Kick-off memo: dancing astronaut robot

Our retail customers want a battery toy for children of three and up: an astronaut robot that shuffles over the floor, swings its arms and plays a tune. Its eyes and hands light up, and it throws coloured spots on the floor around it. We plan 100,000 a year.

Targets:
- At most 280 mm high and 250 mm wide, everything included, so that it fits the standard gift box.
- At most 550 g with cells.
- It shuffles forward at 15 mm/s or more on a smooth indoor floor. Each arm swings through at least 30 degrees, about once a second.
- It runs at 4.5 V from AA cells (IEC LR6, at most 14.5 mm across and 50.5 mm long). It draws about 2.5 W and dances for 2.5 hours on a set.
- It survives a child leaning on its head with 100 N, and the 90 N pull of EN 71-1 on an arm or a foot.
- Children will hold the feet and twist the arms while it dances. Neither may break it.
- Where a limb moves in or out of the body, no opening may admit a 5 mm rod (EN 71-1).
- The cells can be reached only with a tool, and the fastener stays with the toy. A cell put in backwards must do no harm.
- Factory cost at most 6 euros without cells. This matters as much as the dance.

We are a mid-sized toy maker. In house we have a press shop, moulding machines for most plastics and rubbers, ultrasonic welding, pad printing, spray painting, sewing and hand assembly lines. Suppliers nearby do die casting, blow moulding, turning, cold heading, sintering, wire and spring work, plating, circuit boards, small motors and packaging. New tools are normal for a product of this volume.

## Design

**What the dance and the child ask for**

1. **Torque.** The toy will weigh 4 to 5 N, so I allow 4 N to drag a foot, and 20 N mm to swing an arm. With a crank throw of 5 mm, the legs need 2 × 4 × 5 = 40 N mm. The arms, through 14.5 mm levers, need 2 × 20 / 14.5 × 5 = 14 N mm. The worst moment is 54 N mm at about 60 rpm; the mean over a turn is about 54 × 0.64 = 35 N mm.

2. **Current.** The motor takes 0.3 A, two eye lamps 24 mA and six hand lamps 60 mA. With sound I count on 0.55 A: 4.5 V × 0.55 A = 2.5 W. For 2.5 hours that is 1.4 Ah, about all that alkaline AA cells give at this draw.

3. **Abuse.** 100 N on the head runs through body and legs to the floor. 90 N pulls at a shoulder or a sole. These loads size the joints; the dance hardly matters to them.

**One motor for four limbs**

4. **Layout.** Separate motors for arms and legs would need a second gear train, driver and plug, and the limbs would drift out of step. The cost target rules that out. One 130-size motor lies across the belly and turns one crankshaft.

5. **Reduction.** Four spur stages, 8:32, 10:30, 10:30 and 10:36, give 129.6 to 1. From 8,000 rpm that is 62 rpm. At 1 mN m and 65 % efficiency the crank gets 1 × 129.6 × 0.65 = 84 N mm against 54. A worm is more compact, but at about 40 % it leaves 52 N mm, which is too little.

6. **Held feet.** The output gear is loose on the 4 mm shaft. A spring presses its six shallow dogs into a hub, and they slip at an estimated 120 to 180 N mm. That is over twice the need, and it spares the teeth.

**Feet that stay on the floor**

7. **Gait.** To lift a foot, the body must first shift its weight over the other. On rollers 16 mm wide, whose middles stand 75 mm apart, that means at least 29 mm sideways at every step. I let both feet slide instead, 5 mm each way and half a turn apart. A pawl lets each front roller turn forward only, so one foot holds while the other rolls ahead. The ratchet has 12 teeth on a 12 mm roller, and six teeth a turn give 6 × 3.14 = 18.8 mm, or 19 mm/s.

8. **Leg and belly slot.** A solid stem 12 by 9.6 mm would need a slot over 10 mm wide, and a 5 mm rod would enter beside it. The stem is therefore an H. Its two 3 mm flanges run in a slot each, at most 4.1 mm wide.

9. **Guides.** Each leg carrier slides on two 6 mm posts of the gearbox. If one foot takes the full 100 N on its front roller at the end of its stroke, 25 + 5 = 30 mm off the guides' middle, the nearer post carries 50 × (1 + 30/12) = 175 N, 6.9 mm out from the gearbox's wall, where its boss is 8.7 mm thick: 1,210 N mm / 65 mm³ = 19 MPa. The sole's middle lies further out, and ribs beside the belly's slots take that tilt.

**Arms that swing and can be forced**

10. **Linkage.** An eccentric on each crank, also 5 mm off centre, drives a 42.5 mm link and a 14.5 mm lever. The arm swings about 40 degrees.

11. **Hub.** The arm turns on a hollow 12 mm hub held between the torso shells. The hand's cable passes through it, plug first. A sprung detent joins lever and hub, so a forced arm slips round to a stop 60 degrees from hanging. An outward pull bears on the hub's collar: 90 N / 63 mm² = 1.4 MPa.

**Body, light and sound**

12. **Two big shells.** A separate head needs two more large moulds and a neck joint, and no target asks it to turn. Helmet and torso are therefore moulded together, as a front and a rear shell. Six screws, a stepped lap and six inner fingers hold the seam.

13. **Cells.** Three cells in a foot would crowd out the rollers, and their leads would flex at every step. They stand side by side in the torso's back, in a bay 44.6 by 55.8 mm behind the gearbox. The door has two hooks and one screw, which an E-clip keeps in the door. A rib beside each plus pole holds a reversed cell off its contact, and the main board blocks reversed supply.

14. **Lamps.** Each hand has a red, a green and a blue LED behind a clear dome with 51 facets, which split the light into spots. A blue LED lights each eye through a fluted lens, and a baffle keeps the light in its eye.

15. **Sound and leads.** A 28 mm speaker sits behind slots in the helmet's back. The slide switch at the nape breaks the plus lead. Supply, motor, eyes, speaker and hands have five different plug types.

**Making 100,000 a year**

- *Shells, limbs and trim:* moulded ABS, mostly 1.2 mm thick, with 1.5 degrees of draft on the shells. Arms and boots split lengthwise, so that their insides draw straight off the core; only the holes for the soles' screws lie across the pull and need a side core.
- *Ears:* polypropylene, because the antenna must bend.
- *Gears, cranks, shoulder hubs and rollers:* acetal, which slides well. *Gearbox, clutch hub, links, levers and pawls:* nylon.
- *Leg carriers:* nylon with 30 % glass, for the pull on a foot. The gate is at the foot, so that the fibres run along the stem.
- *Visor and domes:* polycarbonate. *Eye lens:* polystyrene. *Tyres:* TPE.
- *Crankshaft:* cold-headed steel with two milled flats. *Gear pins and axles:* cut from 2 mm wire. *Cell contacts:* stamped steel, nickel plated.
- *Bearings:* plain moulded bores, greased in the gearbox; ball bearings would only add cost. The legs' guides and crank pins are greased too, because glass fibres would wear them if dry.
- *Springs:* wound from spring steel wire.
- *Bought:* motor, speaker, switch, plugs, clips, grooved link pins, the door's screw and brass insert, and 31 tapping screws in two sizes besides six washer-head ones.

**Order of assembly**

1. Fix belt, buckle and chest tabs to the front shell and put the visor in place. Lay the shell face down; add lens, baffle and boards.
2. Close each arm round its hub, lamp board and dome. Add ring, lever, spring and clip. Lay the arms in the shell's half bearings and plug them in.
3. Load motor, pins, gears and crankshaft into the right gearbox half, grease them and close it.
4. Add links and cranks. Close the boots round the leg carriers, screw on the soles, grease the guides and crank pins, and fit the legs.
5. Lay this drive in the front shell, pin the links to the levers, plug in the motor, and lay crown and ears in the seam.
6. Wire the rear shell on its own, plug it in, close it and drive six screws.
7. Fit cells and door; test gait, lamps and sound.

For service, the same six screws open the body. The rear shell's leads have slack enough for it to lie beside the front one.

**Check against the brief**

- Height: met, 250 mm to the antenna's tip against 280. Width: met, 226 mm across the hands against 250.
- Mass: to be weighed. The budget is 420 g with cells, but my estimate of the pieces is nearer 480 g, because arms and torso run heavy. Both are under 550 g.
- Shuffle: 19 mm/s by calculation, to be tested. The rollers stand only 0.8 mm proud of the soles, so carpet will stop it.
- Arm swing: met, about 40 degrees against 30, at 62 a minute.
- Tune and lights: not shown. Lamps and sound chip must still be placed on the boards in the model, then tune and floor spots tried.
- Supply: 4.5 V met; 2.5 W and 2.5 hours to be tested. If motor or blue lamps fade too soon as the cells sag, lamps and sound must draw less.
- 100 N on the head: guides 19 MPa, where moist nylon yields at about 45; the whole toy to be tested.
- 90 N pull: to be tested. I estimate 25 MPa in the ABS halves, too much for a lasting load but well under yield, about 40 MPa, for a short pull. The leg carrier reaches about 50 MPa. The first is the price of thin walls, the second of the slim H stem. Acetal yields at about 65 MPa, so a stem of it would have only 65 / 50 = 1.3 in hand, and if it snapped, a child would hold a foot with a jagged stump. The carrier is therefore of glass-filled nylon, which holds about 100 MPa even when it has taken up moisture: 100 / 50 = 2 in hand.
- Held feet and twisted arms: clutch and detent provided; slip torques, and the arms' stops under a harder twist, to be tested. Dragging the toy backward while leaning on it loads the pawl's nose to about 44 MPa, also an estimate. That leaves moist nylon nothing in hand, so the pawl needs a thicker nose or a stronger plastic before release.
- 5 mm rod: met at the leg slots, 4.1 mm at most, and at the shoulders, where the hub has 0.3 mm of play.
- Cells: tool access, captive screw and protection from reversed cells are met. The largest LR6 fit: 3 × 14.5 = 43.5 mm in 44.6, with 4.3 mm left for the springs.
- Volume: met in principle; every made piece suits series tooling.
- Cost: not costed, so 6 euros is open until pieces, bought parts and assembly are priced. One motor, one-piece head and torso shells, plain bearings and few screw sizes serve it.

design.py (build123d, millimetres) builds the pieces and their assembly, and ends with product, the parts list, where each made piece names the folder of its shop programs. Its other words: bodies: what moves as one, the first standing still; joins: how the copies of a body hold; joints: a tree, each at 0 in the pose drawn; holds_by: the pair that keeps a setting, or hand, or load; stops: copies that meet at the end of a range; loops: pins that close a linkage; couples: gears, screws, belts and cables; followers: pushed along until they touch; rolls: how it runs on the floor; cables: drawn only; order: each copy with the way it comes from, and how far; show: about six seconds of the product at work; set: formed after fitting; along: threaded on before the wire is fixed; yearly: how many are made in a year; spec: the ratings, loads, sizes and flows of such a product; turn: leaves its place by turning; drives: what moves each axis; tools: tool points with their payload. Part 1 of 3:

FILE: design.py
"""Dancing astronaut toy: one motor shuffles the legs and swings the arms; the eyes and hands light up.

x is the robot's left, y its back, z up. Torso and gearbox are drawn in the robot's frame; the helmet is part of the torso's two shells.
"""
import math
from bisect import bisect
from collections import namedtuple
from functools import cache
from itertools import accumulate

from build123d import *


FRONT, BACK = -1, 1
LEFT, RIGHT = 1, -1
FAR = 60  # beyond the skin of every shell

# ---------------------------------------------------------------- mouldings and their screws
WALL, RIB, STOUT = 1.2, 1.0, 1.8  # STOUT: what carries a child's pull
SHELL_DRAFT, RIB_DRAFT = 1.5, 0.6
GROOVE_W, GROOVE_DEEP = 1.0, 0.4
Screw = namedtuple("Screw", "d length head pilot clear well post")
LARGE = Screw(2.6, 8, 4.9, 2.05, 2.8, 5.3, 5.5)
SMALL = Screw(2.2, 6.5, 4.2, 1.7, 2.4, 4.6, 4.6)
FLANGED = Screw(2.6, 8, 9, 2.05, 2.8, 9, 5)
SPIGOT, SEAT = 1.2, 1.6  # a post enters its mate, whose floor carries the screw's head
PEG, GLUE = 3, 0.12  # trim pegs and their play for the solvent
PRESS = 0.06  # of a bore on the crankshaft
RUN = 0.3  # play of moulded bearings
LEAD = 0.4  # chamfer that leads a post, pin or shaft into its place
LIP_T, LIP_H, LIP_PLAY = 0.58, 0.8, 0.08  # the stepped lap of every seam

# ---------------------------------------------------------------- head, about its own centre
HEAD_Z, HEAD_R = 203, 44.5
HEAD = Pos(0, 0, HEAD_Z)
NECK_R, NECK_BLEND, NECK_FOOT = 34, 9, -37
HOOD_W, HOOD_H, HOOD_Z = 81, 53.6, 6.7
VISOR_W, VISOR_H = 75.6, 47.6
FACE_R, FACE_Y = 90, -41  # the brim lies on an upright cylinder
VISOR_IN, FACE_IN = 4, 5.3  # the visor's face and back, behind the brim
EYE_X, EYE_Z, EYE_W, EYE_H = 19, 10.3, 19.6, 31
EYE_STRIPES, EYE_PITCH, LENS_FLANGE = 9, 3.2, 1.1
LED_X = 15
BAFFLE_Y = -20  # its back
VISOR_POSTS = (EYE_Z - 13, EYE_Z + 13)
EYE_BOARD, EYE_BOARD_Y = (42, 14), BAFFLE_Y + 2
CROWN_R, CROWN_FOOT = 18.3, 35.6
EAR_X, EAR_Z, EAR_R, EAR_H = 41.4, 2.5, 18.3, 4.6
EAR_HOOK, HOOK_TOE = (7.8, 9), -WALL - 0.35  # reach and width; the level of its toe
EAR_CAP_R, EAR_CAP_H, EAR_CAP_LINE, EAR_RIM = 13.5, 6.5, 7.5, (1.6, 0.8)  # the rim round the cap: width and height
ANTENNA_TIP = (9, 250 - HEAD_Z - EAR_Z)
SOUND_Z, SOUND_RADII, SOUND_ANGLE, SOUND_W = -4.5, (6.5, 13, 19.5), 33, 2
SPEAKER_D, SPEAKER_H, SPEAKER_Y, SPEAKER_Z = 28, 5, 34.5, 8
SWITCH_Y, SWITCH_Z, SWITCH_PAD, SWITCH_KNOB = 39.2, -22, (24, 11.4), (10, 7.2)
SWITCH_TRAVEL, SWITCH_HOLES, SWITCH_FACE = 3, 19, 31.5
CAP_Y = SWITCH_Y - WALL - 1.35

# ---------------------------------------------------------------- torso: rows of z, half width, front, back, fullness
TRUNK_ROWS = ((59, 8, 6, 6, 2.2), (60.5, 18, 13, 14, 2.2), (64.5, 30, 22, 24, 2.3), (71, 40.5, 29, 32, 2.4), (78, 47, 34, 38, 2.55), (87, 51, 37.5, 41.5, 2.7), (96, 51, 39, 42.5, 2.7), (106, 48, 39, 42, 2.8),
              (116, 44.5, 38.5, 41, 2.9), (128, 44, 39.5, 41, 2.9), (143, 44, 42, 41, 2.9), (155, 42.5, 41.5, 39, 2.6), (165, 38.5, 38, 36.2, 2.25), (170, 35.2, 35, 34.6, 2.1), (175, 32.6, 32.6, 32.6, 2))
CHEST_ROWS = ((123, 40, 35, 36.5, 3), (125, 46, 39.8, 41, 3.1), (128, 49.5, 42.5, 43.2, 3.2), (134, 50.7, 44, 44, 3.3), (143, 50.7, 45, 44, 3.3), (153, 50.7, 44, 42, 3.3), (163, 50.7, 38.5, 36, 3.3),
              (171, 50.2, 28.5, 26.5, 3.3), (176.5, 49.2, 16, 15, 3.3), (179, 47, 6, 6, 3.3))
NECKLINE = {FRONT: [(0, 153), (21, 159.5, 30), (31, 167.5, 20), (48.5, 182), (48.5, 195)], BACK: [(0, 158), (20, 158.5, 18), (31, 167.5, 20), (48.5, 182), (48.5, 195)]}
HIP_BAND = {FRONT: [(11, 103), (19, 110.5, 6), (58, 111.5), (58, 98.5), (33, 97.5, 20), (20, 96), (11, 99)], BACK: [(11, 102), (22, 109.8, 6), (58, 111.6), (58, 98.4), (31, 98.5, 20), (16, 96.4), (11, 97)]}
HIP_LINE = {FRONT: [(48.5, 95), (40, 86, 30), (28, 78, 30), (18.5, 74)], BACK: [(48.5, 95), (39, 88, 30), (28, 84, 30), (16.5, 82)]}
CROTCH = {FRONT: [(0, 98), (13, 98), (19.5, 95.5), (18, 76, 20), (12, 60), (12, 50)], BACK: [(0, 101), (12, 101), (16.5, 96), (15.5, 76, 20), (12, 60), (12, 50)]}
CROTCH_TOP = {FRONT: [(0, 97), (12, 97), (13, 85), (9.8, 82.5), (8.6, 70), (7.5, 60), (7.5, 49)], BACK: [(0, 97), (12, 97), (11.5, 79, 20), (7.5, 60), (7.5, 49)]}
CROTCH_RIBS, CROTCH_RIB_TOP = (-4.5, 0, 4.5), 65
PANEL_LOW, PANEL_HIGH = 1.2, 2.4
VENT = [(36.6, 145.3), (45.5, 135.5), (40, 129), (29.5, 127.5), (28.2, 129.8), (33.7, 136.5)]
VENT_BARS, LOUVRES = ([(37, 142.9), (42.8, 136.5)], [(35.8, 139.2), (41.2, 133.5)]), 4
CHEST_CREASE = [(30.3, 166), (34.6, 164, 8), (44, 155.3, 12), (47.7, 147)]
TAB_AT, TAB_FACING, TAB_SIZE, TAB_LEAN, TAB_DOT, TAB_T = (39.8, -35, 161.5), (0.4, -0.82, 0.4), (4.6, 12), 28, 2.2, 1.4
BELT = [(0, 124.1), (52, 124.1), (52, 117.5), (36, 116.5, 30), (24, 114.6, 30), (14, 111.5, 10), (9, 105.5), (5, 108.2, 6), (0, 109)]
BELLY_PLATE = [(0, 143), (8, 140.2, 14), (20.5, 140), (18.8, 122), (0, 122)]
TRIM_T, TRIM_GAP = 1.5, 0.1
BELT_PEGS = ((-28, 120), (28, 120), (0, 135))
KNOB_Z, KNOB_D = 114, 9.4
BUCKLE_Y, BUCKLE_Z, BUCKLE_R, BUCKLE_H = -39.4, 98, 10.3, 6.5
TORSO_SCREWS = ((-40, 169.5, -3), (40, 169.5, -3), (0, 165, -15), (0, 67, -4), (-29.3, 226.2, -2), (29.3, 226.2, -2))  # x, z, and y where the bosses meet
SEAM_FINGERS = (90, 118, 137)  # z
NAPE_D, NAPE_SINK_D, NAPE_Y = 13, 9.4, 38.5
DOOR_W, DOOR_TOP, DOOR_LOW, DOOR_SCREW_Z = 66, 154, 90, 82
DOOR = [(0, DOOR_TOP), (DOOR_W / 2, DOOR_TOP, 2), (DOOR_W / 2, DOOR_LOW, 3), (6.4, DOOR_LOW), (6.4, 76, 3), (0, 76)]
DOOR_TAB_Y = 38.8
DOOR_HOOK_X, DOOR_HOOK_W, DECK_Y = 27.5, 6, 31.6
DOOR_SEAT, DOOR_WAIST, DOOR_CLIP, DOOR_CLIP_SUNK = 4, 4.8, (1.9, 4.5, 0.5), 1.2  # the captive screw's seat and waist, and its clip, DIN 6799 1.9
PACK = [(0, 150), (28.5, 150, 3), (23.5, 108, 2), (0, 108)]
PACK_H, GRILLE_Z, GRILLE_D, GRILLE_Y, GRILLE_BARS = 4.2, 130, 35, 47, 6
LATCH, LATCH_Y = [(0, 105), (11, 105, 1), (6.5, 93, 1), (0, 93)], 45.2

# ---------------------------------------------------------------- bay for three AA cells (IEC LR6, 14.5 x 50.5 at most)
CELL_D, CELL_L, CELL_PITCH = 14.3, 50.3, 14.8
BAY_W, BAY_FLOOR, BAY_LOW, BAY_RIM = 3 * CELL_PITCH + 0.2, 21.6, 94, 35.5
CONTACT_T, CONTACT_H, CONTACT_LEG, CONTACT_TAG, BRIDGE_LEG = 0.5, 12.5, 3, 4.4, 3.6
CONTACT_W = 6.4
CELL_SPRING = (5.5, 0.5, 4.5, 8.5)  # outside, wire, fitted and free length
BAY_TOP = BAY_LOW + CELL_L + CELL_SPRING[2] + 2 * CONTACT_T
CELL_Y = BAY_FLOOR + CELL_D / 2 + 0.05
CELLS = [(-CELL_PITCH, 1), (0, -1), (CELL_PITCH, 1)]  # x, and which way the plus pole points
BOARD_T = 1.0
MAIN_BOARD, MAIN_BOARD_Y, MAIN_BOARD_Z, MAIN_BOARD_HOLE = (46, 22), -20, 184, (0, 6)  # in the neck, where a hand reaches its plugs
Series = namedtuple("Series", "name ways pitch amps length width height mated")  # a header's sizes, and its height with the plug
XH, PH, ZH = Series("JST XH", 2, 2.5, 3, 7.4, 5.75, 7, 9.8), Series("JST PH", 2, 2, 2, 5.9, 4.5, 6, 8), Series("JST ZH", 2, 1.5, 1, 4.5, 3.5, 4.5, 5.6)
PICO, SH = Series("Molex PicoBlade", 2, 1.25, 1, 4.25, 3.2, 4.2, 5.7), Series("JST SH", 4, 1, 1, 6, 2.9, 4.25, 6.3)
# Places on the board, whose x is the robot's right; no plug fits a socket that it would harm
SOCKETS = {"supply": (-17.5, 6.5, XH), "motor": (18, 6.5, PH), "speaker": (8, 6, PICO), "eyes": (-8, -7.5, ZH), "left hand": (-17.5, -7.5, SH), "right hand": (17.5, -7.5, SH)}

# ---------------------------------------------------------------- gearbox; places are y, z
CRANK, THROW, CRANK_ANGLE = (-2, 110), 5, 70
MODULE, SHIFT, BACKLASH = 0.5, 0.35, 0.1
STAGES = ((8, 32), (10, 30), (10, 30), (10, 36))  # 129.6 to 1
STAGE_WAYS = (180, 180, 90, 45)  # from each wheel to the pinion that drives it
WHEEL_T, GEAR_L, GEAR_X = 2.4, 8.2, (5.2, 7.9, 10.6)
OUTPUT_X, OUTPUT_T = 14.4, 4.2
DOGS, DOG_RS, DOG_H, DOG_FLANK = 6, (4.6, 6), 0.7, 60  # the clutch's teeth; the flank's angle is from the axis
CLUTCH_R, CLUTCH_NOSE = 6.3, (7, 1.8)  # the hub's rim; its nose in the output gear: diameter, and where it starts
CLUTCH_SPRING, CLUTCH_CLIP = (6.6, 0.8, 12, 18.6), (3.2, 7, 0.6)  # the clip's groove, outside and thickness: DIN 6799 3.2
PIN_D, PIN_L, PIN_SEAT, PIN_CHAMFER = 2, 45, 8, 0.3
SHAFT_D, SHAFT_FLAT, SHAFT_BOSS = 4, 1, (7.2, 10)  # the flats' depth; the bearing boss in the right half
HUB_SEAT_D, COLLAR_D, COLLAR_XS = 4.4, 6.4, (20.3, 21.1)
CASE_X, CASE_SPLIT, CASE_WALL, CASE_YS, CASE_ZS = 24, 3, 1.2, (-24, 17), (84, 140.6)
CASE_EARS = ((CASE_YS[0] - 2.8, 135), (CASE_YS[0] - 2.8, 92), (11, CASE_ZS[0] - 2.8))
EAR_SPIGOT_D, NEST_X, NEST_LIP = 4.4, 20.6, 5
MOTOR_D, MOTOR_FLATS, MOTOR_L, MOTOR_BOSS, MOTOR_TAG_X = 20.1, 15.1, 25, 6.15, -20  # FA-130 can
LINK_X, LINK_T, LINK_L, LINK_RIM = 24.4, 3, 42.5, 2.2
LINK_PIN, LINK_PIN_L, LINK_PIN_X = 2.5, 8, LINK_X - 0.1  # a grooved pin, ISO 8746, and the place of its head
ECCENTRIC_D, ECCENTRIC_LEAD, CHEEK_T = 17, 247, 1.5
CARRIER_X, CARRIER_T, SLOT_T = 29.4, 3, 6.8
GUIDE_Z, GUIDE_SPAN, GUIDE_D = 91, 24, 6
STEM_W, STEM_DEEP, STEM_WEB = 12, 9.6, 2.4  # an H with flanges as thick as the carrier
STEM_FOOT, STEM_WINDOW, STEM_TOP = (18, 37.6, 40), (64.5, 73.5), (81, 87)  # the foot's length, bottom and top; the gap in the web; the outer flange's taper
SLOT_PLAY = 0.4  # beside each flange in the belly

# ---------------------------------------------------------------- arm, about the shoulder axis: the left one, hanging
SHOULDER_Z, SHOULDER_X = 154, 51.5
HUB_D, HUB_BORES, HUB_NECK, HUB_END, HUB_KEY = 12, (6, 7.4), 10, 17, (54, 57, 14, 18)  # the bore passes the hand's plug
HUB_WAIST, HUB_LUG = 24, (11.5, 37.8, 47.4)  # where the bore steps; the stop lug's reach and ends
HUB_LUG_T, HUB_STOP_R = 4, 9.5
LEVER_R, LEVER_X, LEVER_T, DETENT_H, HUB_RIB_X = 14.5, 28.7, 4.3, 1, 35.6
DETENT_SPRING = (13, 1, 8.6, 16)
RING_X, RING_TILT, RING_R, RING_BORE, RING_W = 61.7, 14, 26, 22.5, 8.8
RING_SCREW_DOWN, RING_SCREW_Y = 10, 22.1
UPPER_ARM = ((65, -9), (81.5, -25), 9.2)
SHOULDER_FACET, ARM_COLLAR = 7.8, (12.4, 9.8)  # along the upper arm: the shoulder's slanted face; the collar's radius and end
FOREARM_ROWS = ((78.6, -22.8, 44, 10.6), (80.8, -26.6, 36, 12.2), (84, -33.4, 24, 15.8), (87.1, -43.4, 13, 18.3), (89.1, -53, 7, 18.7))  # x, z, lean, radius
LADDER_X, LADDER_ZS = 72.4, (-37, -40, -43, -46)  # rungs on the forearm's inner side
ELBOW, ELBOW_LEAN = (78.3, -22.2), 45
CUFF, CUFF_LEAN, CUFF_R, CUFF_H = (88.8, -50.5), 7, 23.4, 10.3
BADGE, BADGE_D, BADGE_Y = (87.2, -42), 15.5, 19.2
ARM_SCREWS = ((75.6, -44.6), (98.6, -41.8))
DOME_R, DOME_SUNK, DOME_FLANGE = 18.7, 3.6, (20.2, 7.2, 1.4)  # the flange's radius, place and thickness
DOME_FACETS = ((0, 1), (19, 6), (37, 12), (55, 16), (72, 16))  # angle from the tip, count
HAND_BOARD_D, HAND_BOARD_FLATS, HAND_BOARD_AT, HAND_CABLE_D = 32, 30.6, 1.2, 2

# ---------------------------------------------------------------- boot and sole; their x runs from toe to heel, y is the left boot's inner side
BOOT_X, SOLE_OFF, BOOT_LOW = 35, -2.5, 6.95
BOOT_ROWS = ((3, 25, 32.5, 26, 21.5, 2.8), (15, 27, 34.5, 27.5, 22.8, 2.8), (28, 26, 35, 28, 23.5, 2.8), (37, 23, 31.5, 25.5, 23, 2.7), (45, 19, 26.5, 22, 21.5, 2.6), (55, 14.5, 19, 16, 19, 2.5), (68, 9, 9, 6, 14, 2.4))
TOE_ROWS = ((2, 46, -2, 26, 21, 2.3), (12, 46.8, -2, 26.6, 21.6, 2.3), (20, 45.5, -2, 25.4, 20.6, 2.3), (27, 41.5, -4, 21.8, 17.5, 2.2), (32, 35.5, -8, 15.5, 12.5, 2.2), (34.6, 29, -13, 8, 6.5, 2.1), (35.2, 25, -17, 4, 3.5, 2))
BOOT_TOP, BOOT_SLANT = 58, 32
ANKLE_Z, ANKLE_R, ANKLE_Y, ANKLE_LEAN = 24.5, 12, {FRONT: 31.5, BACK: 26.8}, {FRONT: 8, BACK: 2}
TOE_LINE = [(-50, 18.5), (-34, 19, 20), (-25.5, 23, 10), (-23.5, 30, 8), (-29, 36)]
SHIN_LINE = [(-21, 35.5), (-14.9, 44.3, 20), (-8.9, 50.4, 3), (2, 49.5, 20), (16, 42.5, 20), (36, 41)]
HEEL_LINE = [(17, 14), (20, 25.5, 10), (38, 28.5)]
GILL_XS, GILL_ZS = (-7, 2), (40.5, 43.3, 46.1)
TONGUE = ((33, -27.6, 6.6), (52, -17.6, 3.4))  # z, x and half width of its ends
BOOT_SCREWS, BOOT_JOINT = ((-17.5, 34), (18, 38)), 4
SOLE_XS, SOLE_W, SOLE_LOW = (-49.5, 37.5), 56, 0.8
SOLE_RIM = [(-56, 15.5), (-48.5, 15.5, 5), (-45, 18.5, 4), (-40, 13.5, 6), (-28, 12.5, 30), (-6, 10.4, 30), (10, 10.6, 20), (29, 21, 20), (46, 23)]
SOLE_SCREW = (-2, 18.5)
ROLLER_D, ROLLER_W, ROLLER_XS, PAWL_REACH, AXLE_L = 12, 16, (-27, 21), 11, 30
AXLE_Z, PAWL_X = ROLLER_D / 2, ROLLER_XS[0] + PAWL_REACH
DRUM_D, TYRE_W, RATCHET = 7.8, 11, (5, 4, 12, 3)  # the ratchet's tip and root radius, teeth and width
PAWL_CONTACT = 68  # degrees from the pawl's pivot
PAWL_TAIL, PAWL_WEIGHT = (4.4, -2.9), (-4.6, 5.2)  # from its pivot
PAWL_BACK = (45, 115)  # degrees round the weight, where the back meets it from pivot and nose


# ---------------------------------------------------------------- shapes that many pieces use
def slope(degrees):
    return math.tan(math.radians(degrees))


def polar(radius, degrees):
    return radius * math.cos(math.radians(degrees)), radius * math.sin(math.radians(degrees))


def step(place, distance, degrees):
    return tuple(p + q for p, q in zip(place, polar(distance, degrees)))


def block(xs, ys, zs):
    """A box between two values on each axis."""
    spans = [sorted(pair) for pair in (xs, ys, zs)]
    return Solid.make_box(*(b - a for a, b in spans), Plane([a for a, _ in spans]))


def rod(d, start, end, draft=0.0):
    """A round post or hole, d across at start, that widens by its draft toward the end."""
    way = Vector(end) - Vector(start)
    if not draft:
        return Solid.make_cylinder(d / 2, way.length, Plane(start, z_dir=way))
    return Solid.make_cone(d / 2, d / 2 + way.length * slope(draft), way.length, Plane(start, z_dir=way))


def outline(points, grow=0.0):
    """A closed wire through corners (u, v) or (u, v, radius), moved outward by grow."""
    corners = [Vector(p[0], p[1]) for p in points]
    around = lambda items: zip(items[-1:] + items[:-1], items, items[1:] + items[:1])
    sense = math.copysign(1, sum(b.cross(c).Z for _, b, c in around(corners)))
    out = lambda a, b: (b - a).normalized().cross(Vector(0, 0, sense))
    moved = [b + (out(a, b) + out(b, c)) * (grow / (1 + out(a, b).dot(out(b, c)))) for a, b, c in around(corners)]
    bends = []
    for p, (a, b, c) in zip(points, around(moved)):
        if len(p) < 3:
            bends.append([b])
            continue
        back, on = (a - b).normalized(), (c - b).normalized()
        half = math.acos(back.dot(on)) / 2
        leg = min(p[2] / math.tan(half), 0.47 * (a - b).length, 0.47 * (c - b).length)
        bends.append([b + back * leg, b + (back + on).normalized() * (leg * (1 - math.sin(half)) / math.cos(half)), b + on * leg])
    edges = []
    for _, bend, following in around(bends):
        if len(bend) == 3:
            edges.append(Edge.make_three_point_arc(*bend))
        edges.append(Edge.make_line(bend[-1], following[0]))
    return Wire(edges)


def both_sides(points):
    """The whole of a symmetric outline, from its half at positive u."""
    return list(points) + [(-p[0], *p[1:]) for p in reversed(points) if p[0]]


def flipped(points):
    return [(-p[0], *p[1:]) for p in points]


def oblong(u0, u1, v0, v1, *radius):
    return [(u0, v0, *radius), (u1, v0, *radius), (u1, v1, *radius), (u0, v1, *radius)]


def across(axis, at):
    """The sketch plane square to an axis; u, v are y, z across x; x, z across y; x, y across z."""
    return {"x": Plane.YZ.offset(at), "y": Plane.XZ.offset(-at), "z": Plane.XY.offset(at)}[axis]


def prism(points, axis, start, end, draft=0.0, grow=0.0):
    """An outline drawn along an axis from start to end; it widens by its draft on the way."""
    if not draft:
        return Solid.extrude(Face(across(axis, start) * outline(points, grow)), across(axis, end).origin - across(axis, start).origin)
    spread = abs(end - start) * slope(draft)
    return Solid.make_loft([across(axis, start) * outline(points, grow), across(axis, end) * outline(points, grow + spread)], ruled=True)


def stripe(points, width):
    """The outline of a groove or bead that runs along the points."""
    line = [Vector(p[0], p[1]) for p in points]
    ways = [(b - a).normalized() for a, b in zip(line, line[1:])]
    turns = zip(ways[:1] + ways, ways + ways[-1:])
    sides = [(a + b).cross(Vector(0, 0, width / 2)) / (1 + a.dot(b)) for a, b in turns]
    edge = lambda way: [((q + s * way).X, (q + s * way).Y, *p[2:]) for p, q, s in zip(points, line, sides)]
    return edge(1) + edge(-1)[::-1]


def turned(points, plane=Plane.XZ, axis=Axis.Z):
    """An outline (radius, height) revolved about its axis."""
    return Solid.revolve(Face(plane * outline(points)), 360, axis)


def post(d, tip, root, draft=0.0):
    """A rod that is d across behind its chamfered tip, and widens by its draft toward the root."""
    way = Vector(root) - Vector(tip)
    return Plane(tip, z_dir=way) * turned([(0, 0), (d / 2 - LEAD, 0), (d / 2, LEAD), (d / 2 + way.length * slope(draft), way.length), (0, way.length)])


def lead_in(d, mouth, inward, size=LEAD):
    """The countersink at a bore's mouth."""
    return rod(d + 2 * size, mouth, Vector(mouth) + Vector(inward) * (size + 0.1), -45)


def half_section(z, left, right, depth, fullness, side, past):
    """Half a rounded section at height z, which leans in from the parting by the shells' draft. Fullness 2 is an ellipse, 4 nearly square."""
    middle, half, rise = (right - left) / 2, (right + left) / 2, depth + past
    lean = min(slope(SHELL_DRAFT) * rise, 0.6 * half)
    fine = []
    for k in range(201):
        c, s = polar(1, 0.9 * k)
        up = abs(s) ** (2 / fullness) if 0 < k < 200 else 0
        fine.append(Vector(middle + (half - lean * up) * math.copysign(abs(c) ** (2 / fullness), c), side * (rise * up - past), z))
    run = [0, *accumulate((b - a).length for a, b in zip(fine, fine[1:]))]
    spots = [(bisect(run, s := run[-1] * k / 12) - 1, s) for k in range(1, 12)]
    points = [fine[0], *(fine[i] + (fine[i + 1] - fine[i]) * ((s - run[i]) / (run[i + 1] - run[i])) for i, s in spots), fine[-1]]
    ways = [Vector(-lean, way * side * rise, 0).normalized() * (run[-1] / 12) for way in (1, -1)]
    return Wire([Edge.make_spline(points, ways, parameters=list(range(13)), scale=False), Edge.make_line(points[-1], points[0])])


def flowing(rows, count):
    """Rows at even steps, on curves that pass through the given ones and never overshoot them."""
    steps = [math.hypot(b[0] - a[0], max(abs(v - u) for u, v in zip(a[1:5], b[1:5]))) for a, b in zip(rows, rows[1:])]
    rates = [[(v - u) / h for u, v in zip(a, b)] for a, b, h in zip(rows, rows[1:], steps)]
    slopes = [rates[0], *([2 * p * q / (p + q) if p * q > 0 else 0 for p, q in zip(a, b)] for a, b in zip(rates, rates[1:])), rates[-1]]
    out = []
    for i in range(count):
        s, k = i * sum(steps) / (count - 1), 0
        while k < len(steps) - 1 and s > steps[k]:
            s, k = s - steps[k], k + 1
        t, h = s / steps[k], steps[k]
        out.append([(1 + 2 * t) * (1 - t) ** 2 * a + t * (1 - t) ** 2 * h * p + t * t * (3 - 2 * t) * b + t * t * (t - 1) * h * q for a, b, p, q in zip(rows[k], rows[k + 1], slopes[k], slopes[k + 1])])
    return out


@cache
def lofted(rows, side, grow=0.0, past=0.5, count=20):
    """One half of a sculpted body. A row is (z, reach to -x, to +x, to -y, to +y, fullness); the half lies at side * y > -past; grow moves its skin outward."""
    rows, sections = flowing(rows, count), []
    for below, row, above in zip(rows[:1] + rows[:-1], rows, rows[1:] + rows[-1:]):
        slopes = [(above[i] - below[i]) / (above[0] - below[0]) for i in range(1, 5)]
        mean = sum(slopes) / 4
        lift = -grow * mean / math.hypot(1, mean)
        left, right, front, back = (size + s * lift + grow * math.hypot(1, s) for size, s in zip(row[1:5], slopes))
        sections.append(half_section(row[0] + lift, left, right, back if side > 0 else front, row[5], side, past))
    return Solid.make_loft(sections)


def even_sided(*rows):
    """Rows (z, half width, front, back, fullness) of a body that is the same left and right."""
    return tuple((z, half, half, *rest) for z, half, *rest in rows)


def oval(width, height, x, z, start, end, draft=0.0):
    """An upright ellipse drawn along y; it widens by its draft on the way."""
    spread = abs(end - start) * slope(draft)
    rim = lambda y, more: across("y", y) * Pos(x, z) * Wire.make_ellipse(width / 2 + more, height / 2 + more)
    return Solid.make_loft([rim(start, 0), rim(end, spread)], ruled=True) if draft else Solid.extrude(Face(rim(start, 0)), (0, end - start, 0))


def stadium(width, height, v, u=0):
    return oblong(u - width / 2, u + width / 2, v - height / 2, v + height / 2, height)


def ball(radius):
    """A sphere whose poles lie on x and whose seam runs over the top."""
    return Solid.make_sphere(radius, Plane((0, 0, 0), x_dir=(0, 0, 1), z_dir=(1, 0, 0)))


def beyond(side, y=0):
    """All that lies on one side of a shell's parting."""
    return block((-300, 300), (y, side * 300), (-300, 300))


def rib(us, vs, start, side):
    """A rib along the pull, from its edge at start out to a shell's wall."""
    return prism(oblong(*us, *vs), "y", start, side * FAR, RIB_DRAFT)


def screw_post(screw, x, z, joint, side):
    return post(screw.post, (x, joint - side * SPIGOT, z), (x, side * FAR, z), RIB_DRAFT)


def pilot(screw, mouth, floor):
    """The tapered hole in which a tapping screw forms its thread."""
    return rod(screw.pilot, mouth, floor, -RIB_DRAFT)


def pilot_hole(screw, x, z, joint, side, depth):
    return pilot(screw, (x, joint - side * (SPIGOT + 0.2), z), (x, joint + side * depth, z))


def well_boss(screw, x, z, joint, side, wall=WALL):
    return rod(screw.well + 2 * wall, (x, joint, z), (x, side * FAR, z), RIB_DRAFT)


def screw_well(screw, x, z, joint, side):
    """The socket for the post, the screw's hole and the well for its head."""
    at = lambda depth: (x, joint + side * depth, z)
    return [rod(screw.post + RUN, at(-1), at(SPIGOT)), rod(screw.clear, at(0), at(SPIGOT + SEAT + 1)), rod(screw.well, at(SPIGOT + SEAT), (x, side * FAR, z), RIB_DRAFT)]


def half_shell(skin, room, inside, side):
    """The skin hollowed out round its ribs and bosses, and cut at the parting; bosses may stand past it."""
    with BuildPart() as shell:
        add(skin)
        add(room.cut(*inside), mode=Mode.SUBTRACT)
        add(beyond(-side), mode=Mode.SUBTRACT)
        add([boss - beyond(side) for boss in inside if min(side * v.Y for v in boss.vertices()) < -0.01])
    return shell.part


def seam_line(room):
    """The edge of a shell's room at the parting."""
    return (room & Face.make_rect(600, 600, Plane.XZ)).faces().sort_by(SortBy.AREA)[-1].outer_wire()


def seam_band(line, outer, inner, start, end):
    """A band along a seam, between two distances outward from its line. Its edges are plain splines, so that it can be mirrored."""
    plain = lambda edge: Edge.make_spline([edge @ (k / 6) for k in range(7)]) if edge.geom_type == GeomType.OFFSET else edge
    rim, hole = (Face(Wire([plain(edge) for edge in line.offset_2d(grow).edges()])) for grow in (outer, inner))
    return Solid.extrude((rim - hole).face().moved(Pos(0, start, 0)), (0, end - start, 0))


def lip(line, side):
    """The inner half of a shell's wall, which runs on past the parting."""
    return seam_band(line, LIP_T, 0.03, side * 0.2, -side * LIP_H)


def rebate(line, side):
    """The room for the other shell's lip."""
    return seam_band(line, LIP_T + LIP_PLAY, -0.4, -side * 0.5, side * (LIP_H + 0.15))


# ---------------------------------------------------------------- head
def face(depth):
    """All that lies behind the curved face, so far behind the brim."""
    return rod(2 * (FACE_R - depth), (0, FACE_Y + FACE_R, -FAR), (0, FACE_Y + FACE_R, FAR))


def helmet_ball(side, depth=0.0):
    """The helmet's sphere, which blends into the neck, with a flat for each ear."""
    r, reach = HEAD_R - depth, NECK_R + NECK_BLEND
    centre = Vector(reach, -math.sqrt((HEAD_R + NECK_BLEND) ** 2 - reach**2))
    with BuildPart() as helmet:
        with BuildSketch(Plane.XZ.rotated((0, 0, -90 * side))):
            with BuildLine():
                dome = ThreePointArc((0, r), (r, 0), centre.normalized() * r)
                blend = TangentArc(dome @ 1, (NECK_R - depth, centre.Y), tangent=dome % 1)
                Polyline(blend @ 1, (NECK_R - depth, NECK_FOOT - depth), (0, NECK_FOOT - depth), dome @ 0)
            make_face()
        revolve(axis=Axis.Z)
        add(prism(oblong(0.1 - EAR_X, EAR_X - 0.1, -FAR, FAR), "y", -3 * side, side * FAR, -RIB_DRAFT, -depth), mode=Mode.INTERSECT)
    return helmet.part


def hood(depth=0.0):
    return prism(stadium(HOOD_W, HOOD_H, HOOD_Z), "y", FACE_Y - 1, -5, RIB_DRAFT, -depth - 0.1)


def helmet_ports(side):
    """Openings in the seam: the crown and the ears' hooks."""
    reach, wide = EAR_HOOK
    ears = [prism(oblong(hand * 36, hand * 50, EAR_Z - wide / 2 - 0.1, EAR_Z + wide / 2 + 0.1), "y", side * (reach + 0.1), -3 * side, RIB_DRAFT) for hand in (LEFT, RIGHT)]
    return [rod(2 * CROWN_R + RUN, (0, 0, CROWN_FOOT), (0, 0, 50)), *ears]


def crown_shelf(side):
    return rib((-6, 6), (CROWN_FOOT - 0.2 - SEAT, CROWN_FOOT - 0.2), side * (CROWN_R - 1.5), side)


def lens_outline(grow, start, end):
    """Both eyes with their flanges, and the bar between them."""
    eyes = [oval(EYE_W + 2 * (LENS_FLANGE + grow), EYE_H + 2 * (LENS_FLANGE + grow), hand * EYE_X, EYE_Z, start, end) for hand in (LEFT, RIGHT)]
    return prism(oblong(-EYE_X, EYE_X, EYE_Z - 2.5, EYE_Z + 2.5), "y", start, end, grow=grow).fuse(*eyes)


def helmet_front_room(depth):
    recess = prism(stadium(VISOR_W, VISOR_H, HOOD_Z), "y", -20, -50, 1, depth) - face(FACE_IN + depth)
    return (helmet_ball(FRONT, depth) + (hood(depth) & face(FACE_IN + depth))) - recess


def helmet_front_skin():
    with BuildPart() as skin:
        add(helmet_ball(FRONT))
        add(hood())
        add(face(0), mode=Mode.INTERSECT)
        add(prism(stadium(VISOR_W, VISOR_H, HOOD_Z), "y", -22, -50, RIB_DRAFT) - face(FACE_IN), mode=Mode.SUBTRACT)
        fillet(skin.faces().filter_by(GeomType.CYLINDER).sort_by(lambda brim: brim.bounding_box().min.Y)[0].edges(), 0.9)
        add(prism(oblong(-GROOVE_W / 2, GROOVE_W / 2, HOOD_Z + HOOD_H / 2 + 1, 50), "y", -10, -50) - ball(HEAD_R - GROOVE_DEEP), mode=Mode.SUBTRACT)  # the line up the forehead
    return skin.part


def face_openings():
    """For the eyes' lens and the visor's posts, behind the visor."""
    return [lens_outline(0.1, -24, -45), *(rod(LARGE.post + 0.6, (0, -25, z), (0, -45, z)) for z in VISOR_POSTS)]


def switch_pad(grow, start, end, draft=0.0):
    return prism(stadium(*SWITCH_PAD, SWITCH_Z), "y", start, end, draft, grow)


def helmet_rear_room(depth):
    return (helmet_ball(BACK, depth) - switch_pad(depth, SWITCH_Y - depth, 50, 1)) + switch_pad(WALL - depth - 0.1, 22, SWITCH_Y - depth, -1)


def sound_slots():
    with BuildSketch() as slots:
        for radius in SOUND_RADII:
            with BuildLine(mode=Mode.PRIVATE):
                arc = CenterArc((0, SOUND_Z), radius, 90 - SOUND_ANGLE, 2 * SOUND_ANGLE)
            SlotArc(arc, SOUND_W)
    return [Solid.extrude(across("y", 38) * slot, (0, 10, 0)) for slot in slots.faces()]


def helmet_rear_skin():
    with BuildPart() as skin:
        add(helmet_ball(BACK))
        add(switch_pad(WALL, 24, SWITCH_Y + 0.6, -1))
        add(switch_pad(0, SWITCH_Y, 50, 3), mode=Mode.SUBTRACT)
    return skin.part


def speaker_seat():
    speaker = lambda d, y0, y1, draft=0: rod(d, (0, y0, SPEAKER_Z), (0, y1, SPEAKER_Z), draft)
    return speaker(SPEAKER_D + 2.2, SPEAKER_Y - 2, 50, RIB_DRAFT).cut(speaker(SPEAKER_D + 0.1, SPEAKER_Y, 20, 1), speaker(SPEAKER_D - 1, 20, 51, -RIB_DRAFT))


def switch_posts():
    at = lambda hand, y: (hand * SWITCH_HOLES / 2, y, SWITCH_Z)
    return [rod(SMALL.post, at(hand, SWITCH_FACE), at(hand, SWITCH_Y - 1), RIB_DRAFT) - pilot(SMALL, at(hand, SWITCH_FACE), at(hand, SWITCH_Y - 1.1)) for hand in (LEFT, RIGHT)]


def switch_slot():
    return prism(stadium(SWITCH_KNOB[0] + SWITCH_TRAVEL + 0.8, SWITCH_KNOB[1] + 0.5, SWITCH_Z), "y", SWITCH_Y - WALL - 0.5, 50)


def in_head(*solids):
    return [HEAD * solid for solid in solids]


@cache
def make_visor():
    with BuildPart() as visor:
        add(prism(stadium(VISOR_W, VISOR_H, HOOD_Z), "y", -20, -50, grow=-0.1) & face(VISOR_IN))
        top = HOOD_Z + VISOR_H / 2 - 0.6
        add(prism(both_sides([(0, top), (6, top), (4.8, top - 6.5, 1), (0, top - 6.5)]), "y", -30, -50) & face(VISOR_IN - 0.7))  # the brow tab
        add(face(FACE_IN), mode=Mode.SUBTRACT)
        add([oval(EYE_W + RUN, EYE_H + RUN, hand * EYE_X, EYE_Z, -20, -50) for hand in (LEFT, RIGHT)], mode=Mode.SUBTRACT)
        for z in VISOR_POSTS:
            add(post(LARGE.post, (0, BAFFLE_Y - WALL, z), (0, FACE_Y + FACE_IN - 0.5, z), RIB_DRAFT))
            add(pilot(LARGE, (0, BAFFLE_Y - WALL, z), (0, FACE_Y + FACE_IN + 0.3, z)), mode=Mode.SUBTRACT)
    return visor.part


@cache
def make_eye_lens():
    with BuildPart() as lens:
        add(lens_outline(0, -20, -50) & face(FACE_IN))
        add([oval(EYE_W, EYE_H, hand * EYE_X, EYE_Z, -20, -50) & face(VISOR_IN) for hand in (LEFT, RIGHT)])
        add(face(FACE_IN + WALL), mode=Mode.SUBTRACT)
        add([oval(EYE_W - 3, EYE_H - 3, hand * EYE_X, EYE_Z, -20, -50) & face(VISOR_IN + WALL) for hand in (LEFT, RIGHT)], mode=Mode.SUBTRACT)
        levels = [EYE_Z + (k - (EYE_STRIPES - 1) / 2) * EYE_PITCH for k in range(EYE_STRIPES)]
        add([Solid.make_torus(FACE_R - VISOR_IN + 0.45, 0.8, Plane((0, FACE_Y + FACE_R, z))) for z in levels], mode=Mode.SUBTRACT)  # flutes that spread the light
    return lens.part


@cache
def make_eye_baffle():
    """Two cups that keep each lamp's light in its eye, on a plate that carries the eye board."""
    floor, tall = BAFFLE_Y - WALL, EYE_H / 2 + 1.1
    with BuildPart() as baffle:
        add([oval(EYE_W + 2.2, 2 * tall, hand * EYE_X, EYE_Z, BAFFLE_Y, -40, -RIB_DRAFT) & face(FACE_IN + WALL) for hand in (LEFT, RIGHT)])
        add(prism(oblong(-EYE_X + 3, EYE_X - 3, EYE_Z - tall + 0.8, EYE_Z + tall - 0.8), "y", BAFFLE_Y, floor))
        add([oval(EYE_W - 0.2, EYE_H - 0.2, hand * EYE_X, EYE_Z, floor, -41, RIB_DRAFT) for hand in (LEFT, RIGHT)], mode=Mode.SUBTRACT)
        add([prism(oblong(-9.4, 9.4, EYE_Z + way * 5.4, EYE_Z + way * 6.3), "y", -36, BAFFLE_Y - 1, RIB_DRAFT) & face(FACE_IN + WALL) for way in (1, -1)])  # webs between the cups, which bear on the helmet
        for hand in (LEFT, RIGHT):
            add(rod(6.4, (hand * LED_X, BAFFLE_Y, EYE_Z), (hand * LED_X, floor, EYE_Z)), mode=Mode.SUBTRACT)
            add(block((hand * 19.4, hand * 20.6), (BAFFLE_Y, EYE_BOARD_Y), (EYE_Z - 4, EYE_Z + 4)))  # the board's ends rest here
        add([rod(SMALL.post + 0.2, (0, BAFFLE_Y, EYE_Z), (0, end, EYE_Z), -1) for end in (EYE_BOARD_Y, BAFFLE_Y - 5.2)])
        add(pilot(SMALL, (0, EYE_BOARD_Y, EYE_Z), (0, BAFFLE_Y - 4, EYE_Z)), mode=Mode.SUBTRACT)
        add([rod(LARGE.clear, (0, BAFFLE_Y, v), (0, floor, v)) for v in VISOR_POSTS], mode=Mode.SUBTRACT)
    return baffle.part


@cache
def make_crown():
    rise = lambda radius, r: math.sqrt(radius**2 - r**2)
    outer, inner, seat = HEAD_R + 0.3, HEAD_R + 0.3 - WALL, HEAD_R - WALL - 0.25
    with BuildPart() as crown:
        with BuildSketch(Plane.XZ):
            with BuildLine():
                top = RadiusArc((0, outer), (CROWN_R - 0.1, rise(outer, CROWN_R - 0.1)), outer)
                flange = RadiusArc((CROWN_R, rise(seat, CROWN_R)), (CROWN_R + 3, rise(seat, CROWN_R + 3)), seat)
                under = RadiusArc((0, inner), (CROWN_R - WALL, rise(inner, CROWN_R - WALL)), inner)
                Line(top @ 1, flange @ 0)
                Polyline(flange @ 1, (CROWN_R + 3, CROWN_FOOT), (CROWN_R - WALL + 0.1, CROWN_FOOT), under @ 1)
                Line(under @ 0, top @ 0)
            make_face()
        revolve(axis=Axis.Z)
    return crown.part


def hook_windows(top):
    """The room over each hook's toe, through which the mould's steel reaches it."""
    reach, wide = EAR_HOOK
    return [prism(oblong(way * reach, way * (reach + 2.7), -wide / 2, wide / 2), "z", HOOK_TOE, top, RIB_DRAFT) for way in (1, -1)]


@cache
def make_ear_base():
    """A shallow cup with two hooks that the helmet's seam traps; z points away from the head."""
    reach, wide = EAR_HOOK
    floor = EAR_H - SEAT
    with BuildPart() as ear:
        add(turned([(0, EAR_H), (EAR_R - 0.6, EAR_H, 1.6), (EAR_R, 0), (EAR_R - 1.7, 0), (EAR_R - 2.1, floor), (0, floor)]))
        add([prism(oblong(way * (reach - 2.5), way * (reach + 2.5), 0.1 - wide / 2, wide / 2 - 0.1), "z", floor, HOOK_TOE - 2, -RIB_DRAFT) for way in (1, -1)])
        add(turned([(EAR_CAP_R + 0.15, EAR_H), (EAR_CAP_R + 0.3, EAR_H + EAR_RIM[1]), (EAR_CAP_R + EAR_RIM[0], EAR_H + EAR_RIM[1], 0.6), (EAR_CAP_R + EAR_RIM[0] + 0.5, EAR_H)]))
        add([*hook_windows(EAR_H), rod(SMALL.clear, (0, 0, floor), (0, 0, EAR_H))], mode=Mode.SUBTRACT)
    return ear.part


@cache
def make_antenna_ear():
    back, up = ANTENNA_TIP
    blade = [(-5.5, EAR_R - 2), (9.5, EAR_R - 4), (back + 1.7, up + 0.4, 1.5), (back - 1.9, up + 0.4, 1.5)]
    with BuildPart() as ear:
        add(prism(blade, "z", 0, 4.2, -6))
        add(prism([(EAR_R, 4.2), (up + 1, 2), (up + 1, 6), (EAR_R, 6)], "x", -20, 20), mode=Mode.SUBTRACT)  # it thins toward the tip
        add([rod(1.1, (-8, v, 4.3 - 0.083 * (v - EAR_R)), (1.5 + 0.26 * (v - EAR_R), v, 4.3 - 0.083 * (v - EAR_R))) for v in (21.5, 24.5, 27.5)], mode=Mode.SUBTRACT)
        add(rod(2 * EAR_R - 2.4, (0, 0, -1), (0, 0, 6)), mode=Mode.SUBTRACT)
        add(make_ear_base())
    return ear.part


def button(radius, height, post):
    """A hollow round-shouldered cap on z = 0, with a hidden post in its middle."""
    with BuildPart() as cap:
        with BuildSketch(Plane.XZ):
            with BuildLine():
                for r, h in ((radius, height), (radius - WALL, height - WALL)):
                    top = TangentArc((0, h), (0.72 * r, 0.74 * h), tangent=(1, 0))
                    TangentArc(top @ 1, (r, 0), tangent=top % 1)
                Line((0, height), (0, height - WALL))
                Line((radius, 0), (radius - WALL, 0))
            make_face()
            Polygon((0, 0), (post / 2, 0), (post / 2 + 0.1, height - WALL / 2), (0, height - WALL / 2), align=None)
        revolve(axis=Axis.Z)
    return cap.part


@cache
def make_ear_cap():
    with BuildPart() as cap:
        add(button(EAR_CAP_R, EAR_CAP_H, SMALL.post))  # screwed from inside the ear
        add(turned(oblong(EAR_CAP_LINE - 0.35, EAR_CAP_LINE + 0.35, EAR_CAP_H - 1.35, EAR_CAP_H)), mode=Mode.SUBTRACT)
        add(pilot(SMALL, (0, 0, 0), (0, 0, SMALL.length - SEAT + 0.3)), mode=Mode.SUBTRACT)
    return cap.part


@cache
def make_switch_cap():
    """Its flange lies behind the helmet's slot and its socket takes the switch's knob; z points out of the nape."""
    with BuildPart() as cap:
        with BuildSketch():
            RectangleRounded(SWITCH_KNOB[0] + 0.4, SWITCH_KNOB[1] + 2.4, 2)
        extrude(amount=1.2)
        with BuildSketch(Plane.XY.offset(1.2)):
            SlotOverall(*SWITCH_KNOB)
        extrude(amount=4.6, taper=1)
        fillet(cap.edges().group_by(Axis.Z)[-1], 1.6)
        stem = SWITCH_FACE + 0.4 - CAP_Y
        add(prism(oblong(-2.9, 2.9, -2.9, 2.9, 1), "z", 0, stem, -RIB_DRAFT))
        add(prism(oblong(-1.55, 1.55, -1.55, 1.55), "z", stem, 4.2, -RIB_DRAFT), mode=Mode.SUBTRACT)
    return cap.part


# ---------------------------------------------------------------- torso
def trunk(side, grow=0.0):
    return lofted(even_sided(*TRUNK_ROWS), side, grow, 0.6 + 0.03 * grow, 24)


def chest(side, grow=0.0):
    return lofted(even_sided(*CHEST_ROWS), side, grow, 0.9 + 0.03 * grow, 22)


def column(points, side, draft, grow=0.0):
    """An outline on the torso, drawn through along the pull; it has its size near the skin."""
    return prism(points, "y", -2 * side, side * FAR, draft, grow - 38 * slope(draft))


@cache
def torso_body(side, depth):
    """Trunk and chest armour, so far under the skin."""
    with BuildPart() as body:
        add(chest(side, -depth))
        add(column(both_sides(NECKLINE[side]), side, 2, depth), mode=Mode.SUBTRACT)
        add(trunk(side, -depth))
    return body.part


def groove(points, body, side, width=GROOVE_W):
    return prism(stripe(points, width), "y", side * 6, side * FAR) - body


def pair(points):
    return [points, flipped(points)]


@cache
def torso_skin(side):
    with BuildPart() as skin:
        add(torso_body(side, 0))
        add([groove(line, trunk(side, -GROOVE_DEEP), side) for line in pair(HIP_LINE[side])], mode=Mode.SUBTRACT)
        add([trunk(side, PANEL_LOW) & column(band, side, -1) for band in pair(HIP_BAND[side])])
        add(trunk(side, PANEL_LOW + 0.4) & column(both_sides(CROTCH[side]), side, -1))
        add(trunk(side, PANEL_HIGH) & column(both_sides(CROTCH_TOP[side]), side, -1))
    return skin.part


@cache
def torso_room(side, depth):
    """The inside follows the raised panels, but for the buckle's seat."""
    with BuildPart() as room:
        add([trunk(side, PANEL_LOW - depth - 0.05) & column(band, side, -1, -depth) for band in pair(HIP_BAND[side])])
        add(trunk(side, PANEL_LOW + 0.4 - depth) & column(both_sides(CROTCH[side]), side, -1, -depth))
        add(trunk(side, PANEL_HIGH - depth) & column(both_sides(CROTCH_TOP[side]), side, -1, -depth))
        add(rod(2 * (BUCKLE_R + depth), (0, BUCKLE_Y + depth, BUCKLE_Z), (0, -FAR, BUCKLE_Z), 1), mode=Mode.SUBTRACT)
        add(torso_body(side, depth))
        add(HEAD * (helmet_front_room if side == FRONT else helmet_rear_room)(depth))
    return room.part


@cache
def torso_seam():
    return seam_line(torso_room(FRONT, WALL))


FLANGE_XS = [(CARRIER_X + start - SLOT_PLAY, CARRIER_X + start + CARRIER_T + SLOT_PLAY) for start in (0, STEM_DEEP - CARRIER_T)]


def torso_ports(side):
    """Openings in the seam: the helmet's, the shoulders' bearings, and two slots for each leg, too narrow for a 5 mm rod (EN 71-1)."""
    travel = STEM_W / 2 + THROW + 0.8
    legs = [prism(oblong(hand * x0, hand * x1, 52, 78), "y", CRANK[0] + side * travel, -3 * side, RIB_DRAFT) for hand in (LEFT, RIGHT) for x0, x1 in FLANGE_XS]
    shoulders = [rod(HUB_D + RUN, (hand * FAR, 0, SHOULDER_Z), (hand * (HUB_RIB_X - 2), 0, SHOULDER_Z)) for hand in (LEFT, RIGHT)]
    return [*legs, *shoulders, *in_head(*helmet_ports(side))]


def hip_ribs(side):
    """A cheek on each side of a leg's slots takes a sideways pull, and a rib stiffens the tongue between them."""
    (inner, tongue), (_, outer) = FLANGE_XS
    spans = [(inner - WALL - 0.1, inner + 0.1, 70.5), (tongue + 0.8, tongue + 0.8 + WALL, STEM_WINDOW[1] - 1.5), (outer - 0.1, outer + WALL + 0.1, 76.5)]
    return [rib((hand * x0, hand * x1), (55, top), 0, side) for hand in (LEFT, RIGHT) for x0, x1, top in spans]


def seam_fingers():
    """Ribs of the rear shell that reach in behind the front one's wall, so that the lap holds both ways."""
    ribs, tips = [], []
    for z in SEAM_FINGERS:
        x = (Face(torso_seam()) & block((0, FAR), (-1, 1), (z, z + RIB))).bounding_box().max.X - 0.25
        ribs.append(rib((x - 2.6, FAR), (z, z + RIB), 0, BACK))
        tips.append(prism([(x - 2.6, 0), (x - 2.6, -2.4), (x - 0.8, -2.4), (x, -1.2), (x, 0)], "z", z, z + RIB))
    return left_and_right(ribs), left_and_right(tips)


def shoulder_ribs(side):
    """The hubs' inner bearings, and the boxed stops that their lugs meet at 60 degrees."""
    y, z = step(polar(HUB_STOP_R, -30), HUB_LUG_T / 2, 60)
    low, high, ribs = SHOULDER_Z + z, SHOULDER_Z + 4.4, []
    for hand in (LEFT, RIGHT):
        ribs.append(rib((hand * HUB_RIB_X, hand * (HUB_RIB_X + STOUT)), (SHOULDER_Z - 9, SHOULDER_Z + 8), 0, side))
        ribs += [rib((hand * (HUB_RIB_X + 1), hand * 52), zs, side * y, side) for zs in ((low, low + WALL), (high - RIB, high))]
        ribs.append(rib((hand * 41.6, hand * (41.6 + RIB)), (low + 0.5, high - 0.5), side * (y + 0.3), side))
    return ribs


def webs(screw, way, reach, width, start, side):
    """They join a screw's post or boss, and its twin's, to the wall beside it, where the mould's steel would be too thin."""
    return [prism(stripe(line, width), "y", start, side * FAR, RIB_DRAFT) for line in pair([screw[:2], step(screw[:2], reach, way)])]

def gearbox_nest(side):
    """Notched ribs that take the gearbox's corners; the torso's weight rests on the upper ones."""
    wall = CASE_YS[side > 0] - side * 0.15
    case = prism(oblong(-CASE_X - 0.1, CASE_X + 0.1, CASE_ZS[0] + 0.15, CASE_ZS[1] - 0.15), "y", wall, 0, RIB_DRAFT)
    ribs = [rib((hand * NEST_X, hand * (NEST_X + 1.2)), (z - NEST_LIP, z + NEST_LIP), wall - side * NEST_LIP, side) for hand in (LEFT, RIGHT) for z in CASE_ZS]
    if side == FRONT:
        ribs += [rib((hand * (CASE_X - 5), hand * (CASE_X + 5)), (104, 104 + WALL), wall + 4, side) for hand in (LEFT, RIGHT)]
    mouth = prism(oblong(-CASE_X - 0.1, CASE_X + 0.1, CASE_ZS[0] + 0.1, CASE_ZS[1] - 0.1), "y", wall - side * (NEST_LIP - 1), wall - side * (NEST_LIP + 0.1), 40)
    return [one.cut(case, mouth) for one in ribs]


def tab_outline(grow, start, end, draft=0.0):
    corners = [Rot(0, 0, -TAB_LEAN) * Pos(u, v) for u, v in oblong(-TAB_SIZE[0] / 2, TAB_SIZE[0] / 2, -TAB_SIZE[1] / 2, TAB_SIZE[1] / 2)]
    return prism([(TAB_AT[0] + c.position.X, TAB_AT[2] + c.position.Y, 0.8) for c in corners], "y", start, end, draft, grow)


def tab_face(out=0.0):
    """The slanted face of a chest tab's pad, or a plane so far in front of it."""
    return Plane(Vector(TAB_AT) + Vector(0, -out, 0), z_dir=TAB_FACING)


def tab_dots(d):
    spots = [polar(way * TAB_SIZE[1] / 5, 90 - TAB_LEAN) for way in (1, -1)]
    return [rod(d, (TAB_AT[0] + u, -26, TAB_AT[2] + v), (TAB_AT[0] + u, -50, TAB_AT[2] + v)) for u, v in spots]


def left_and_right(solids):
    return [*solids, *(s.mirror(Plane.YZ) for s in solids)]


def main_board_seat():
    """A post for its screw, and four rests whose lips keep it from turning."""
    (wide, tall), z = MAIN_BOARD, MAIN_BOARD_Z + MAIN_BOARD_HOLE[1]
    board = prism(oblong(-wide / 2, wide / 2, MAIN_BOARD_Z - tall, MAIN_BOARD_Z + tall), "y", MAIN_BOARD_Y, 0, 10, 0.1)
    rests = [rib((hand * (wide / 2 - 1.8), hand * (wide / 2 + 1.5)), (v, v + RIB), MAIN_BOARD_Y + 1.6, FRONT) - board for hand in (LEFT, RIGHT) for v in (MAIN_BOARD_Z - 7.5, MAIN_BOARD_Z + 7)]
    return [*rests, rod(SMALL.post, (0, MAIN_BOARD_Y, z), (0, -FAR, z), RIB_DRAFT) - pilot(SMALL, (0, MAIN_BOARD_Y, z), (0, FACE_Y + FACE_IN + WALL + 0.5, z))]


@cache
def front_skin():
    louvres = [[(33.9 + 1.9 * k, 135 - 0.9 * k), (30 + 2.3 * k, 130 - 0.2 * k)] for k in range(LOUVRES)]
    with BuildPart() as skin:
        add(torso_skin(FRONT))
        add(groove([(0, BELLY_PLATE[0][1] + 0.5), (0, 155)], chest(FRONT, -GROOVE_DEEP), FRONT, 1.4), mode=Mode.SUBTRACT)  # between the breastplates
        add([groove(line, chest(FRONT, -GROOVE_DEEP), FRONT) for line in pair(CHEST_CREASE)], mode=Mode.SUBTRACT)
        add([column(vent, FRONT, 1) - beyond(BACK, -20) - chest(FRONT, -0.3) for vent in pair(VENT)], mode=Mode.SUBTRACT)
        add([groove(line, chest(FRONT, -0.55), FRONT) for one in (*VENT_BARS, *louvres) for line in pair(one)], mode=Mode.SUBTRACT)
        add([trunk(FRONT, PANEL_HIGH + 0.5) & prism(oblong(x - 0.8, x + 0.8, 50, CROTCH_RIB_TOP), "y", -4, -40, -RIB_DRAFT) for x in CROTCH_RIBS])
        pad = tab_outline(1.5, -14, -50, -1.5).split(tab_face(), Keep.BOTTOM)
        add(left_and_right([pad, *(dot.split(tab_face(TAB_T), Keep.BOTTOM) for dot in tab_dots(TAB_DOT - GLUE))]))
        add(rod(2 * BUCKLE_R + 0.6, (0, -30, BUCKLE_Z), (0, -50, BUCKLE_Z)) - beyond(BACK, BUCKLE_Y), mode=Mode.SUBTRACT)
        add(rod(2 * BUCKLE_R + 0.2, (0, -30, BUCKLE_Z), (0, BUCKLE_Y, BUCKLE_Z)))
        add(HEAD * helmet_front_skin())
    return skin.part


@cache
def make_torso_front():
    cups = in_head(*(oval(EYE_W + 2.3, EYE_H + 2.3, hand * EYE_X, EYE_Z, -40, 5, RIB_DRAFT) for hand in (LEFT, RIGHT)))  # the baffle's way in, past the helmet's posts
    posts = [screw_post(LARGE, x, z, joint, FRONT).cut(*cups) for x, z, joint in TORSO_SCREWS]
    inside = [*posts, *webs(TORSO_SCREWS[5], 42, 6, 4.4, -11, FRONT), *shoulder_ribs(FRONT), *hip_ribs(FRONT), *gearbox_nest(FRONT), *main_board_seat(), HEAD * crown_shelf(FRONT)]
    with BuildPart() as shell:
        add(half_shell(front_skin(), torso_room(FRONT, WALL), inside, FRONT))
        add(lip(torso_seam(), FRONT))
        add([*torso_ports(FRONT), *in_head(*face_openings())], mode=Mode.SUBTRACT)
        add([pilot_hole(LARGE, x, z, joint, FRONT, 19) for x, z, joint in TORSO_SCREWS], mode=Mode.SUBTRACT)
        add([rod(PEG, (x, -31, z), (x, -50, z)) for x, z in (*BELT_PEGS, (0, BUCKLE_Z))], mode=Mode.SUBTRACT)
    return shell.part


@cache
def back_skin():
    with BuildPart() as skin:
        add(torso_skin(BACK))
        add([groove(line, chest(BACK, -GROOVE_DEEP), BACK) for line in pair([(DOOR_W / 2 - 1, DOOR_TOP - 0.6), (42, DOOR_TOP - 2, 20), (48.5, DOOR_TOP - 7)])], mode=Mode.SUBTRACT)
        nape = lambda y: (0, y, TORSO_SCREWS[2][1])
        add(rod(NAPE_D, nape(NAPE_Y), nape(26), 3))
        add(rod(NAPE_SINK_D, nape(NAPE_Y - 0.8), nape(FAR), 3), mode=Mode.SUBTRACT)
    return skin.part


def door_pocket(grow, floor):
    return prism(both_sides(DOOR), "y", floor, FAR, RIB_DRAFT, grow)


def bay(grow, top):
    return prism(oblong(-BAY_W / 2, BAY_W / 2, BAY_LOW, BAY_TOP), "y", BAY_FLOOR - grow, top, RIB_DRAFT, grow)


def hook_slots():
    return [block((hand * (DOOR_HOOK_X - DOOR_HOOK_W / 2 - 0.2), hand * (DOOR_HOOK_X + DOOR_HOOK_W / 2 + 0.2)), (DECK_Y - 4, DECK_Y + 2.6), (DOOR_TOP - 0.3, DOOR_TOP + 3.2)) for hand in (LEFT, RIGHT)]


def contact_places():
    """Each contact's x, the z of its lower face, and its legs' x: the cells stand plus up, down, up from the right."""
    return [(CELL_PITCH, BAY_TOP - CONTACT_T, (0,)), (-CELL_PITCH, BAY_LOW, (0,)), (-CELL_PITCH / 2, BAY_TOP - CONTACT_T, (-CELL_PITCH / 2, CELL_PITCH / 2)), (CELL_PITCH / 2, BAY_LOW, (-CELL_PITCH / 2, CELL_PITCH / 2))]


def contact_slot(x, z):
    half, ends = CONTACT_LEG / 2 + 0.07, (z, z + CONTACT_T + 0.15) if z == BAY_LOW else (z - 0.15, z + CONTACT_T)
    return block((x - half, x + half), (BAY_FLOOR - WALL, BAY_FLOOR), ends)


def pole_rib(x, way):
    """It stands 0.6 before the contact, beside the plus pole's pip, and holds a reversed cell off."""
    beside, end = 1 if x > 0 else -1, BAY_TOP if way > 0 else BAY_LOW
    return prism(oblong(x + beside * (CONTACT_W / 2 + 0.35), x + beside * (CONTACT_W / 2 + 1.9), end + way * 0.6, end - way * (CONTACT_T + 0.6)), "y", BAY_RIM - 1, BAY_FLOOR - 0.5, RIB_DRAFT)
